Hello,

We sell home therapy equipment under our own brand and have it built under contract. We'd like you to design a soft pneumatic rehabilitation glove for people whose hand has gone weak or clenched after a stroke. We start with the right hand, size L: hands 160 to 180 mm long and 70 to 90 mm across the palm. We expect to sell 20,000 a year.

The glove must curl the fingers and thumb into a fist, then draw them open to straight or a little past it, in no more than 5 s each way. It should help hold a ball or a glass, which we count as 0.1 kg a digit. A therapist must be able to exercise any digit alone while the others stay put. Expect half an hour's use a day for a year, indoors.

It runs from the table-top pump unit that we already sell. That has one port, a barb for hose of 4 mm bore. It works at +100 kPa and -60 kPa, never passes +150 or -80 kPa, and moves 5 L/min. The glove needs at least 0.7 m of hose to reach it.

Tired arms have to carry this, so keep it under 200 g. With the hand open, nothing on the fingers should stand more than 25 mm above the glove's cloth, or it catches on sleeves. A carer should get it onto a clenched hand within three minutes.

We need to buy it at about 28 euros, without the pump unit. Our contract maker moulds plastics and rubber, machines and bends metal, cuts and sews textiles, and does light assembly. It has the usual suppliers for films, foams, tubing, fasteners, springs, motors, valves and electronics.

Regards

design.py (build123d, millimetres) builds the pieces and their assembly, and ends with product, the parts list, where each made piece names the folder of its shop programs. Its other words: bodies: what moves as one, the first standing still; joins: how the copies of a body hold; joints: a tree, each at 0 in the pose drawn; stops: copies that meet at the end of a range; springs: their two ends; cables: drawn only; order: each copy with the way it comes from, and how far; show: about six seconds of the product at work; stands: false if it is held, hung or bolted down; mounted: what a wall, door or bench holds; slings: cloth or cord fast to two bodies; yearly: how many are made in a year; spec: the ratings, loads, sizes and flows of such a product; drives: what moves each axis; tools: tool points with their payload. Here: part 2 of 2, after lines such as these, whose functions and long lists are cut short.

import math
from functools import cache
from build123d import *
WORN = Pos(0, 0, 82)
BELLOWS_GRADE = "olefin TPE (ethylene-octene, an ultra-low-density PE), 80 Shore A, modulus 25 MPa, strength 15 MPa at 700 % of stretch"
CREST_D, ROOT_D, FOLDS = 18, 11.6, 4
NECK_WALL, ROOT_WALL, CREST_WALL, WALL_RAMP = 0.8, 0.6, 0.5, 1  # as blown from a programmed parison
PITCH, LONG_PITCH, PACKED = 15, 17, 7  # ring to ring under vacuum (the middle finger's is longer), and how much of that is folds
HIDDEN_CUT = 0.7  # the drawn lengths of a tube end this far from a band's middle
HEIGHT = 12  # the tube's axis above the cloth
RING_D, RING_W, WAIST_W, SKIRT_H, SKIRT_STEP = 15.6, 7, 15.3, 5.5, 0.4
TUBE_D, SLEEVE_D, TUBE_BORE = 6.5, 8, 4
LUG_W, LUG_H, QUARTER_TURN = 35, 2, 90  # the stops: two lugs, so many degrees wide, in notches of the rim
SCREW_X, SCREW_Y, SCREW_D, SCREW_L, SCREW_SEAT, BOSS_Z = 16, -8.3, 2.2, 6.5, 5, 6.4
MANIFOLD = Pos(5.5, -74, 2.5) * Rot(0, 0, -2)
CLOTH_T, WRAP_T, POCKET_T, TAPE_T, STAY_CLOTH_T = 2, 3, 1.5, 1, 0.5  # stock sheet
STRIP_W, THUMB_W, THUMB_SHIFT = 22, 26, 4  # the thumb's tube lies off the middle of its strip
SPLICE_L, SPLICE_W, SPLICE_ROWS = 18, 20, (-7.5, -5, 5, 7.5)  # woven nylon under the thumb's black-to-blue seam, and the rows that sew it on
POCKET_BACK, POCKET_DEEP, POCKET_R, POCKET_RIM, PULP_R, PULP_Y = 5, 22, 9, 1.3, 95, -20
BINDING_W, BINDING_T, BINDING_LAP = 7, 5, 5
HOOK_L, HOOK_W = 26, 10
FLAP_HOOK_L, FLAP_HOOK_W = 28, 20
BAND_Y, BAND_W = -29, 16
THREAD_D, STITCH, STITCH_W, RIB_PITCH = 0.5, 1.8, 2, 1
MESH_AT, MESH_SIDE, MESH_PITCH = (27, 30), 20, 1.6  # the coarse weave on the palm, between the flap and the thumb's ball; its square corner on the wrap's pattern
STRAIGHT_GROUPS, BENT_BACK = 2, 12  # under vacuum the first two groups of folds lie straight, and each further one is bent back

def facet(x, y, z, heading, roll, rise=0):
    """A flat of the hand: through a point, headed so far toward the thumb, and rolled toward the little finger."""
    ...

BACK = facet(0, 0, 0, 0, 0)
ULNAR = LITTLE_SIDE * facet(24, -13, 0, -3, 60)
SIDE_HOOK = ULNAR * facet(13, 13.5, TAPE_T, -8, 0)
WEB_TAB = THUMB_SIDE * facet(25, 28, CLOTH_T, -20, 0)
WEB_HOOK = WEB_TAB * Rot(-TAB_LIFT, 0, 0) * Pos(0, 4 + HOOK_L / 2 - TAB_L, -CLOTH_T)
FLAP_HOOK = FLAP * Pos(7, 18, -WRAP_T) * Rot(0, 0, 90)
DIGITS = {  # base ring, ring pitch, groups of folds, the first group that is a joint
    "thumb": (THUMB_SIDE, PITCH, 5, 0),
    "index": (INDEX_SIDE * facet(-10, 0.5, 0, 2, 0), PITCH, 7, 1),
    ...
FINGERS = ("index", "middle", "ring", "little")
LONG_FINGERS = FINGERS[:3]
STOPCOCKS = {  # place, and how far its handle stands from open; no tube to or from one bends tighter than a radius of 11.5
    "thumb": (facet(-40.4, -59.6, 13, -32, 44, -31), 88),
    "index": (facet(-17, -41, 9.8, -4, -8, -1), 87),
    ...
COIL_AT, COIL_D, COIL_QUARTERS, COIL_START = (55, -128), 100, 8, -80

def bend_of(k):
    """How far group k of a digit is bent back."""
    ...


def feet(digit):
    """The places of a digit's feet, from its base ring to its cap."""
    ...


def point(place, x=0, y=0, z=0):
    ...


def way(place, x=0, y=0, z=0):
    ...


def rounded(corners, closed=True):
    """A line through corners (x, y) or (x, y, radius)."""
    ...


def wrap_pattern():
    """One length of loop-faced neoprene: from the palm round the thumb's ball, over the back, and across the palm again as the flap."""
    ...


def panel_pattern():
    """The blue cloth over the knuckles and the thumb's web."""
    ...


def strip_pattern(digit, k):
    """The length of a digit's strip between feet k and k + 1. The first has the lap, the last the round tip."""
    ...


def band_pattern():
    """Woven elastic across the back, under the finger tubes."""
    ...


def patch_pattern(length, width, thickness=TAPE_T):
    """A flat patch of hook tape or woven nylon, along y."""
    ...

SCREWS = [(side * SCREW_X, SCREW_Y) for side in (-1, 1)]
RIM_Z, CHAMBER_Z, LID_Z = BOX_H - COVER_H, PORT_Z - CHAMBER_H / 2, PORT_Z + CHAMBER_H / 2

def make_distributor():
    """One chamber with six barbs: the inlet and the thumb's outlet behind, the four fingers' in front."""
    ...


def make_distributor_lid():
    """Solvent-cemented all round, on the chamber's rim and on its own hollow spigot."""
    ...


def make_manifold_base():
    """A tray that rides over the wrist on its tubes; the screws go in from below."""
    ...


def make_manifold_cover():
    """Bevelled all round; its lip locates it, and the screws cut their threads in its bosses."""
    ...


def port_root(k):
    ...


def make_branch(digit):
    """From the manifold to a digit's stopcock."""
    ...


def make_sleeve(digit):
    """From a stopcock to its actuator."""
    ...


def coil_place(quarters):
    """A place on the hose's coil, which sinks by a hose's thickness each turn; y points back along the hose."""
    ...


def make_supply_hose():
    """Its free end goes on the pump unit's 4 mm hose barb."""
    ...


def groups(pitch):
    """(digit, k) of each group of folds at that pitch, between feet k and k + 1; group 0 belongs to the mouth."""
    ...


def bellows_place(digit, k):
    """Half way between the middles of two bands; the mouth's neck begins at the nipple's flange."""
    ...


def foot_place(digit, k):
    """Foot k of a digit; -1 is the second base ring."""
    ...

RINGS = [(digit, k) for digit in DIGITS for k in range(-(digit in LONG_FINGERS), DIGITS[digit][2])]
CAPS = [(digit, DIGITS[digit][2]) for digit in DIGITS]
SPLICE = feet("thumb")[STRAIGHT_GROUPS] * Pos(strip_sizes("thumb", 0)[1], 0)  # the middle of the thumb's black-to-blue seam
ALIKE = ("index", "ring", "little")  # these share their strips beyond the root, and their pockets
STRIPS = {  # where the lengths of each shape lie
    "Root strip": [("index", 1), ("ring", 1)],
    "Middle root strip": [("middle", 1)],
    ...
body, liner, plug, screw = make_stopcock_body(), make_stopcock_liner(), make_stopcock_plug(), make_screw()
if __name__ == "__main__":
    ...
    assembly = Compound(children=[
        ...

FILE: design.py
        WORN * MANIFOLD * make_manifold_base(),  # Manifold base-1
        WORN * MANIFOLD * make_manifold_cover(),  # Manifold cover-1
        WORN * MANIFOLD * make_distributor(),  # Distributor-1
        WORN * MANIFOLD * Pos(0, 0, LID_Z) * make_distributor_lid(),  # Distributor lid-1
        *[WORN * MANIFOLD * Pos(*at, SCREW_SEAT) * Rot(180, 0, 0) * screw for at in SCREWS],  # Screw
        WORN * make_branch("thumb"),  # Thumb tube-1
        WORN * make_branch("index"),  # Index tube-1
        WORN * make_branch("middle"),  # Middle tube-1
        WORN * make_branch("ring"),  # Ring tube-1
        WORN * make_branch("little"),  # Little tube-1
        WORN * make_sleeve("thumb"),  # Thumb sleeve-1
        WORN * make_sleeve("index"),  # Index sleeve-1
        WORN * make_sleeve("middle"),  # Middle sleeve-1
        WORN * make_sleeve("ring"),  # Ring sleeve-1
        WORN * make_sleeve("little"),  # Little sleeve-1
        WORN * make_supply_hose(),  # Supply hose-1
    ])


# ---------------------------------------------------------------- the product
def numbered(*kinds):
    """The name of each copy, by where it stands."""
    return {at: f"{piece}-{n + 1}" for piece, places in kinds for n, at in enumerate(places)}


def made(material, finish, *names, **more):
    return {name: {"folder": name.lower().replace(" ", "_"), "material": material, "finish": finish, **more} for name in names}


def spot(place, *at):
    return list(point(WORN * place, *at))


def taped(facing, width, finish, *names):
    return {name: {"bought": f"{facing}-faced neoprene tape {width} x {CLOTH_T}, by the metre", "material": "foam", "finish": finish} for name in names}


BLUE, BLACK = "#1a2fd8 fabric", "#1d1d20 fabric"
pieces = {
    **made("fabric", BLACK, "Wrap"),  # a laminate of loop pile and jersey on a neoprene core
    **made("foam", BLUE, "Back panel", "Side strap", "Web strap"),  # a laminate of neoprene foam and jersey
    **taped("jersey", STRIP_W, BLUE, *(name for name in STRIPS if "Thumb" not in name)),
    **taped("jersey", THUMB_W, BLUE, "Thumb strip", "Thumb tip strip"),
    **taped("loop", STRIP_W, BLACK, "Thumb root strip", "Thumb ball strip"),
    **made("fabric", BLUE, "Pocket", "Middle pocket", "Thumb pocket"),
    **made("fabric", BLACK, "Hook patch", "Flap hook", "Stay patch", "Thumb splice"),
    **made("fabric", "#2c2c30 fabric", "Elastic band"),
    # The bellows are a soft TPE with no yield point, which blows and welds like LDPE; plain LDPE is too stiff and must not be used.
    **made("LDPE", "black rubber", "Bellows mouth", "Bellows", "Long bellows", "Bellows nose", grade=BELLOWS_GRADE, flexible=True),
    **made("silicone", "#eeeef2 rubber", "Stopcock liner"),  # 50 Shore A
    **made("acetal (POM)", "black plastic", "Foot", "Band", "Tip cap"),
    **made("HDPE", "black plastic", "Inlet nipple"),
    **made("ABS", "black plastic", "Distributor", "Distributor lid"),
    **made("ABS", "#2e2f33 plastic", "Manifold base", "Manifold cover"),
    **made("PP", "#eeeef2 plastic", "Stopcock body"),
    **made("HDPE", "#eeeef2 plastic", "Stopcock plug"),
    "Screw": {"bought": f"TAPPING {SCREW_D}x{SCREW_L}"},
    **{f"{name} binding": {"bought": "fold-over elastic binding tape 16 mm", "material": "fabric", "finish": "#121214 fabric"} for name in ("Cuff", "Thumb")},
    **{name: {"bought": f"soft air tube {TUBE_BORE} x {TUBE_D}, 3 bar", "material": "TPU", "finish": "black plastic", "tube": TUBE_D} for name in (*(f"{digit.title()} tube" for digit in DIGITS), "Supply hose")},
    **{f"{digit.title()} sleeve": {"bought": f"silicone tube {TUBE_BORE} x {SLEEVE_D}, 70 Shore A, 2 bar", "material": "silicone", "finish": "#30323a rubber", "tube": SLEEVE_D} for digit in DIGITS},
}

foot_of = numbered(("Foot", RINGS + CAPS))
band_of = numbered(("Band", RINGS), ("Tip cap", CAPS))
folds = numbered(("Bellows mouth", [(digit, 0) for digit in DIGITS]), ("Bellows", groups(PITCH)), ("Long bellows", groups(LONG_PITCH)), ("Bellows nose", CAPS))
strip = numbered(*STRIPS.items())
pocket_of = numbered(("Pocket", ALIKE), ("Middle pocket", ["middle"]), ("Thumb pocket", ["thumb"]))
link = lambda digit, k: "hand" if k <= DIGITS[digit][3] else f"{digit} link {k - DIGITS[digit][3]}"
joint = lambda digit, k: f"{digit} {k - DIGITS[digit][3] + 1}"
put = lambda copy, place, x, y, z, travel=20: {"put": [copy], "from": list(way(place, x, y, z)), "travel": travel}
laid = lambda copy, how: {"put": [copy], "in_place": how}

# Air: pump unit (its own cabinet, left out) +100 kPa, +150 at most, and -60 kPa, 5 L/min > supply hose > distributor > a tube,
# a stopcock, a sleeve and a nipple for each digit > its bellows. The glove has no electrics. A digit behind a shut stopcock
# keeps its pressure until that is opened. The pump unit limits the pressure, and vents the hose when it stops
BAR_RATED, BAR_PEAK, STROKE_S, DIGIT_LOAD_KG = 1, 1.5, 2.5, 0.1
LEVER = HEIGHT + CLOTH_T  # a digit bends about the skin under its strip
TORQUE_PER_BAR = 0.1 * math.pi / 4 * ((CREST_D - CREST_WALL + ROOT_D - ROOT_WALL) / 2) ** 2 * LEVER / 1000
FOLD_TORQUE = 0.07  # N m that the TPE folds take when a digit grips, at five sixths of its stroke
SWEEP = {"thumb": 35, "index": 45, "middle": 45, "ring": 45, "little": 48}  # of each joint
# The first two axes of a digit have a heading and a roll of their own: spread fingers close side by side, and the thumb crosses the palm.
KNUCKLE = {"thumb": (6, -4), "index": (-12, -2), "middle": (-2, -3), "ring": (3, 5), "little": (10, 3)}

bodies, joints, stops, drives, springs, slings, flows, tools = {"hand": []}, [], [], [], [], [], [], []
joins = [["Back panel-1", "Wrap-1", "sew"], ["Cuff binding-1", "Wrap-1", "sew"], ["Thumb binding-1", "Wrap-1", "sew"], ["Elastic band-1", "Wrap-1", "sew"],
         ["Flap hook-1", "Wrap-1", "sew"], ["Side strap-1", "Wrap-1", "sew"], ["Hook patch-1", "Side strap-1", "sew"], ["Web strap-1", "Back panel-1", "sew"],
         ["Hook patch-2", "Web strap-1", "sew"], ["Distributor lid-1", "Distributor-1", "glue"], ["Supply hose-1", "Distributor-1", "press"]]
sewing = [{"put": ["Wrap-1"]}, put("Back panel-1", BACK, 0, 1, 0, 60), put("Elastic band-1", BACK, 0, 0, 1), put("Flap hook-1", BACK, 0, -1, 0, 60),
          laid("Cuff binding-1", "wound"), laid("Thumb binding-1", "wound"),
          {"group": "side strap", "steps": [{"put": ["Side strap-1"]}, put("Hook patch-1", ULNAR, 0, -1, 0, 60)]}, put("@side strap", ULNAR, 0.5, 0, 1, 70)]
web_strap = [{"group": "web strap", "steps": [{"put": ["Web strap-1"]}, put("Hook patch-2", WEB_HOOK, 0, 0, -1)]}, put("@web strap", WEB_TAB, 0, 0, 1, 30)]
# The air line is pushed together on the bench, one barb at a time and each in plain sight, and is tried for leaks before it goes on the cloth.
on_barbs = [put(f"{name}-1", port_root(k), 0, 1, 0) for k, name in enumerate((*(f"{digit.title()} tube" for digit in (*FINGERS, "thumb")), "Supply hose"))]
air_line = [{"put": ["Manifold base-1"]},
            {"group": "distributor", "steps": [{"put": ["Distributor-1"]}, put("Distributor lid-1", MANIFOLD, 0, 0, 1), *on_barbs]}, put("@distributor", MANIFOLD, 0, 0, 1),
            put("Manifold cover-1", MANIFOLD, 0, 0, 1), put("Screw-1", MANIFOLD, 0, 0, -1), put("Screw-2", MANIFOLD, 0, 0, -1)]
snapping = []

for n, (digit, (base, pitch, count, first)) in enumerate(DIGITS.items(), 1):
    places, rings, stay = feet(digit), range(-(digit in LONG_FINGERS), count + 1), f"Stay patch-{n}"
    panel = "Back panel-1" if digit in LONG_FINGERS else "Wrap-1"
    tube, sleeve, nipple, cock, handle = f"{digit.title()} tube-1", f"{digit.title()} sleeve-1", f"Inlet nipple-{n}", f"Stopcock body-{n}", f"Stopcock plug-{n}"
    for k in rings:
        bodies.setdefault(link(digit, k), []).extend([foot_of[digit, k], band_of[digit, k]] + [folds.get((digit, k))] * (k >= 0))
        joins += [[foot_of[digit, k], strip[digit, k - 1] if k > first else panel if k == first else "Wrap-1", "sew"], [band_of[digit, k], foot_of[digit, k], "snap"]]
    for k in range(first, count):
        hinge = places[k] * Pos(0, pitch / 2, HEIGHT) * Rot(bend_of(k) / 2, 0, 0) * Pos(0, 0, -LEVER)
        if k < first + 2:
            hinge *= facet(0, 0, 0, *KNUCKLE[digit])
        bodies[link(digit, k + 1)].append(strip[digit, k])
        joins.append([strip[digit, k], foot_of[digit, k] if k > first else panel, "sew"])
        joints.append({"name": joint(digit, k), "type": "hinge", "on": link(digit, k), "moves": link(digit, k + 1), "at": spot(hinge), "axis": list(way(hinge, -1)),
                       "range": [0, SWEEP[digit]], "flexes": strip[digit, k]})
        drives.append({"joint": joint(digit, k), "by": [folds[digit, k], strip[digit, k]], "speed": SWEEP[digit] / STROKE_S,
                       "rated": BAR_RATED * TORQUE_PER_BAR - FOLD_TORQUE, "peak": BAR_PEAK * TORQUE_PER_BAR - FOLD_TORQUE})
        # The folds are springy: they are drawn out from band to band, and draw back when vented. The drives' ratings are net of that.
        springs.append({"copy": folds[digit, k], "from": [link(digit, k), spot(places[k], 0, HIDDEN_CUT if k else -RING_W / 2, HEIGHT)],
                        "to": [link(digit, k + 1), spot(places[k + 1], 0, -HIDDEN_CUT, HEIGHT)]})
    bodies[link(digit, count - 1)].append(pocket_of[digit])
    bodies[link(digit, count)].append(stay)
    slings.append([pocket_of[digit], link(digit, count - 2), link(digit, count)])  # it stretches along three links
    joins += [[pocket_of[digit], strip[digit, k], "sew"] for k in (count - 2, count - 1)] + [[stay, strip[digit, count - 1], "sew"]]
    joins.append([folds[digit, 0], nipple, "weld"])  # a hot-tool socket weld, olefin to olefin
    joins += [[sleeve, nipple, "press"], [sleeve, cock, "press"], [tube, cock, "press"], [tube, "Distributor-1", "press"]]
    tools.append({"on": band_of[digit, count], "at": spot(places[-1], 0, 0, -POCKET_DEEP / 2), "payload_kg": DIGIT_LOAD_KG})

    (seat, turn), liner = STOPCOCKS[digit], f"Stopcock liner-{n}"
    bodies[f"{digit} handle"] = [handle]
    joints.append({"name": f"{digit} stopcock", "type": "hinge", "on": "hand", "moves": f"{digit} handle", "at": spot(seat), "axis": list(way(seat, z=1)),
                   "range": [-turn, QUARTER_TURN - turn], "holds_by": [handle, liner]})
    stops += [{"joint": f"{digit} stopcock", "at": end - turn, "between": [handle, cock]} for end in (0, QUARTER_TURN)]
    joins += [[liner, cock, "press"], [handle, cock, "snap"]]
    flows.append({"of": "air", "bar": BAR_PEAK, "in": spot(coil_place(COIL_QUARTERS), 0, 2), "out": spot(base, 0, 0, HEIGHT), "bore": 2,
                  "open": {f"{digit} stopcock": -turn}, "shut": {f"{digit} stopcock": QUARTER_TURN - turn}})

    sewing += [{"put": [strip[digit, first]], "path": [list(way(base, z=-6)), list(way(base, y=90))]}]
    sewing += [put(strip[digit, k], places[k], 0, 1, 0) for k in range(first + 1, count)] + [put(stay, places[-1], 0, 0, -1)]
    if digit == "thumb":
        splice, black, blue = "Thumb splice-1", strip[digit, STRAIGHT_GROUPS - 1], strip[digit, STRAIGHT_GROUPS]
        bodies[link(digit, STRAIGHT_GROUPS)].append(splice)
        joins += [[blue, black, "sew"], [splice, black, "sew"], [blue, splice, "sew"]]
        sewing.append(put(splice, SPLICE, 0, 0, -1))
    sewing += [put(foot_of[digit, k], foot_place(digit, k), 0, 0, 1) for k in rings] + [put(pocket_of[digit], places[-2], 0, 0, -1, 40)]
    air_line += [{"group": f"{digit} stopcock", "steps": [{"put": [cock]}, put(liner, seat, 0, 0, 1), put(handle, seat, 0, 0, 1)]}, put(f"@{digit} stopcock", seat, 0, 1, 0),
                 put(sleeve, seat, 0, 1, 0),
                 {"group": f"{digit} bellows", "steps": [{"put": [folds[digit, 0]]}, put(nipple, base, 0, -1, 0)]}, put(f"@{digit} bellows", base, 0, 1, 0)]
    snapping += [put(folds[digit, k], bellows_place(digit, k) if k < count else places[-1], 0, 0, 1, 30) for k in range(1, count + 1)]
    snapping += [put(band_of[digit, k], foot_place(digit, k), 0, 0, 1, 25) for k in rings]
order = [*sewing, *web_strap, {"group": "air line", "steps": air_line}, put("@air line", BACK, -0.25, 0, 1, 60), *snapping]


def stitches(pattern, corners, swing, inset):
    """Points of a zigzag along a line of a pattern, to the line's left; without swing, of a straight seam."""
    line = rounded(corners, closed=False)
    count = 2 * round(line.length / STITCH / 2)
    for k in range(count):
        at, along = line @ ((k + 0.5) / count), line % ((k + 0.5) / count)
        yield pattern.worn(at + Vector(-along.Y, along.X) * (inset + swing * (k % 2))) * Pos(0, 0, THREAD_D / 2)


def ribs(pattern):
    """Points of a line that runs to and fro across a woven tape."""
    edge, across = rounded(pattern.corners[:2], closed=False), [BAND_W * share for share in (0.05, 0.15, 0.85, 0.95)]
    left = Vector(-(edge % 0).Y, (edge % 0).X)
    for k in range(2, round(edge.length / RIB_PITCH) - 1):
        for offset in across[::(-1) ** k]:
            yield pattern.worn(edge @ (k * RIB_PITCH / edge.length) + left * offset) * Pos(0, 0, THREAD_D / 2)


def weave(pattern, apex, left, right):
    """Points of a line that runs to and fro across a triangle of a pattern, along the side opposite its apex."""
    count = round(MESH_SIDE / MESH_PITCH)
    for k in range(1, count + 1):
        start, end = (apex + (corner - apex) * (k / count) for corner in (left, right)[::(-1) ** k])
        for i in range(k + 1):
            yield pattern.worn(start + (end - start) * (i / k)) * Pos(0, 0, THREAD_D / 2)


def edge_seam(digit):
    """The overlock round a digit's strip: up its right edge, round the tip and down the left."""
    _, pitch, count, _ = DIGITS[digit]
    up, down = [], []
    for k in range(STRAIGHT_GROUPS, count):
        pattern = strip_pattern(digit, k)
        run = lambda corners: [(link(digit, k + (at.position.Y > pitch / 2)), feet(digit)[k] * at) for at in stitches(pattern, corners, STITCH_W, THREAD_D)]
        up += run(pattern.right + pattern.left if k == count - 1 else pattern.right)
        down[:0] = run(pattern.left) * (k < count - 1)
    return up + down


def thread(colour, points):
    return {"d": THREAD_D, "finish": f"{colour} fabric", "through": [[body, spot(place)] for body, place in points]}


def hand_seam(colour, pattern, corners, swing, inset, place=Pos()):
    return thread(colour, [("hand", place * at) for at in stitches(pattern, corners, swing, inset)])


def box_seam(colour, length, width, place):
    """Round a hook patch, through the cloth that carries it."""
    box = patch_pattern(length, width)
    return hand_seam(colour, box, [(0, -length / 2), *box.corners[1:], box.corners[0], (0, -length / 2)], 0, THREAD_D, place)


def cross_seam(colour, body, place, left, right, swing=0):
    """Across a strip, along the x axis of a place."""
    return thread(colour, [(body, place * at) for at in stitches(patch_pattern(STRIP_W, STRIP_W), [(left, 0), (right, 0)], swing, -swing / 2)])


NAVY, ROYAL, CHARCOAL, GREY = "#0c3470", "#101c80", "#2b2b2f", "#46464b"
wrap, back_panel = wrap_pattern(), panel_pattern()
seams = [thread(NAVY, edge_seam(digit)) for digit in DIGITS]
seams += [hand_seam(NAVY, back_panel, back_panel.seam, STITCH_W, -STITCH_W / 2), *(hand_seam(NAVY, back_panel, web, STITCH_W, THREAD_D) for web in back_panel.webs)]
seams += [box_seam(ROYAL, HOOK_L, HOOK_W, hook * Pos(0, 0, CLOTH_T)) for hook in (SIDE_HOOK, WEB_HOOK)]
seams += [box_seam(CHARCOAL, FLAP_HOOK_L, FLAP_HOOK_W, FLAP_HOOK * Pos(0, 0, WRAP_T)), hand_seam(CHARCOAL, wrap, wrap.gusset, 0, 0)]
seams += [hand_seam(CHARCOAL, wrap, edge, STITCH_W, BINDING_LAP - THREAD_D) for edge in (wrap.cuff + wrap.flap, wrap.thenar)]
laps = ((ROYAL, back_panel, 1, "index"), (ROYAL, back_panel, 2, "middle"), (ROYAL, back_panel, 2, "ring"), (CHARCOAL, wrap, 5, "little"), (CHARCOAL, wrap, 2, "thumb"))
seams += [hand_seam(colour, pattern, pattern.notch(k, digit), 0, STITCH_W) for colour, pattern, k, digit in laps]
ball = link("thumb", STRAIGHT_GROUPS)
seams += [cross_seam(ROYAL if y > 0 else CHARCOAL, ball, SPLICE * Pos(0, y), -SPLICE_W / 2, SPLICE_W / 2) for y in SPLICE_ROWS]
seams.append(cross_seam(NAVY, ball, feet("thumb")[STRAIGHT_GROUPS], RING_D / 2 + 1, THUMB_SHIFT + THUMB_W / 2, STITCH_W))
seams.append(thread(GREY, [("hand", at) for at in ribs(band_pattern())]))
square = Vector(*MESH_AT)
mesh_ends = square + Vector(MESH_SIDE, 0), square - Vector(0, MESH_SIDE)
seams += [thread(GREY, [("hand", at) for at in weave(wrap, apex, square, end)]) for apex, end in (mesh_ends, mesh_ends[::-1])]

curl = lambda share, *digits: {joint(digit, k): share * SWEEP[digit] for digit in digits for k in range(DIGITS[digit][3], DIGITS[digit][2])}
opened = lambda *digits: {f"{digit} stopcock": -STOPCOCKS[digit][1] for digit in digits}
product = {
    "name": "Soft pneumatic rehabilitation glove",
    "yearly": 20000,
    "pieces": pieces,
    "bodies": bodies,
    "joins": joins,
    "joints": joints,
    "stops": stops,
    "drives": drives,
    "springs": springs,
    "slings": slings,
    "tools": tools,
    "order": order,
    "cables": seams,
    "show": [{"move": opened("thumb"), "seconds": 0.3}, {"move": curl(1, "thumb"), "seconds": 1}, {"move": curl(0, "thumb"), "seconds": 0.7},
             {"move": opened("index"), "seconds": 0.3}, {"move": curl(0.45, "thumb") | curl(0.52, "index"), "seconds": 0.9}, {"move": curl(0, "thumb", "index"), "seconds": 0.7},
             {"move": opened(*FINGERS[1:]), "seconds": 0.3}, {"move": curl(0.97, *LONG_FINGERS) | curl(0.92, "little") | curl(0.25, "thumb"), "seconds": 1.4}, {"move": curl(0, *DIGITS), "seconds": 1}],
    "stands": False,
    "mounted": ["Wrap-1"],
    "spec": {"grams": 180, "flows": flows},
}
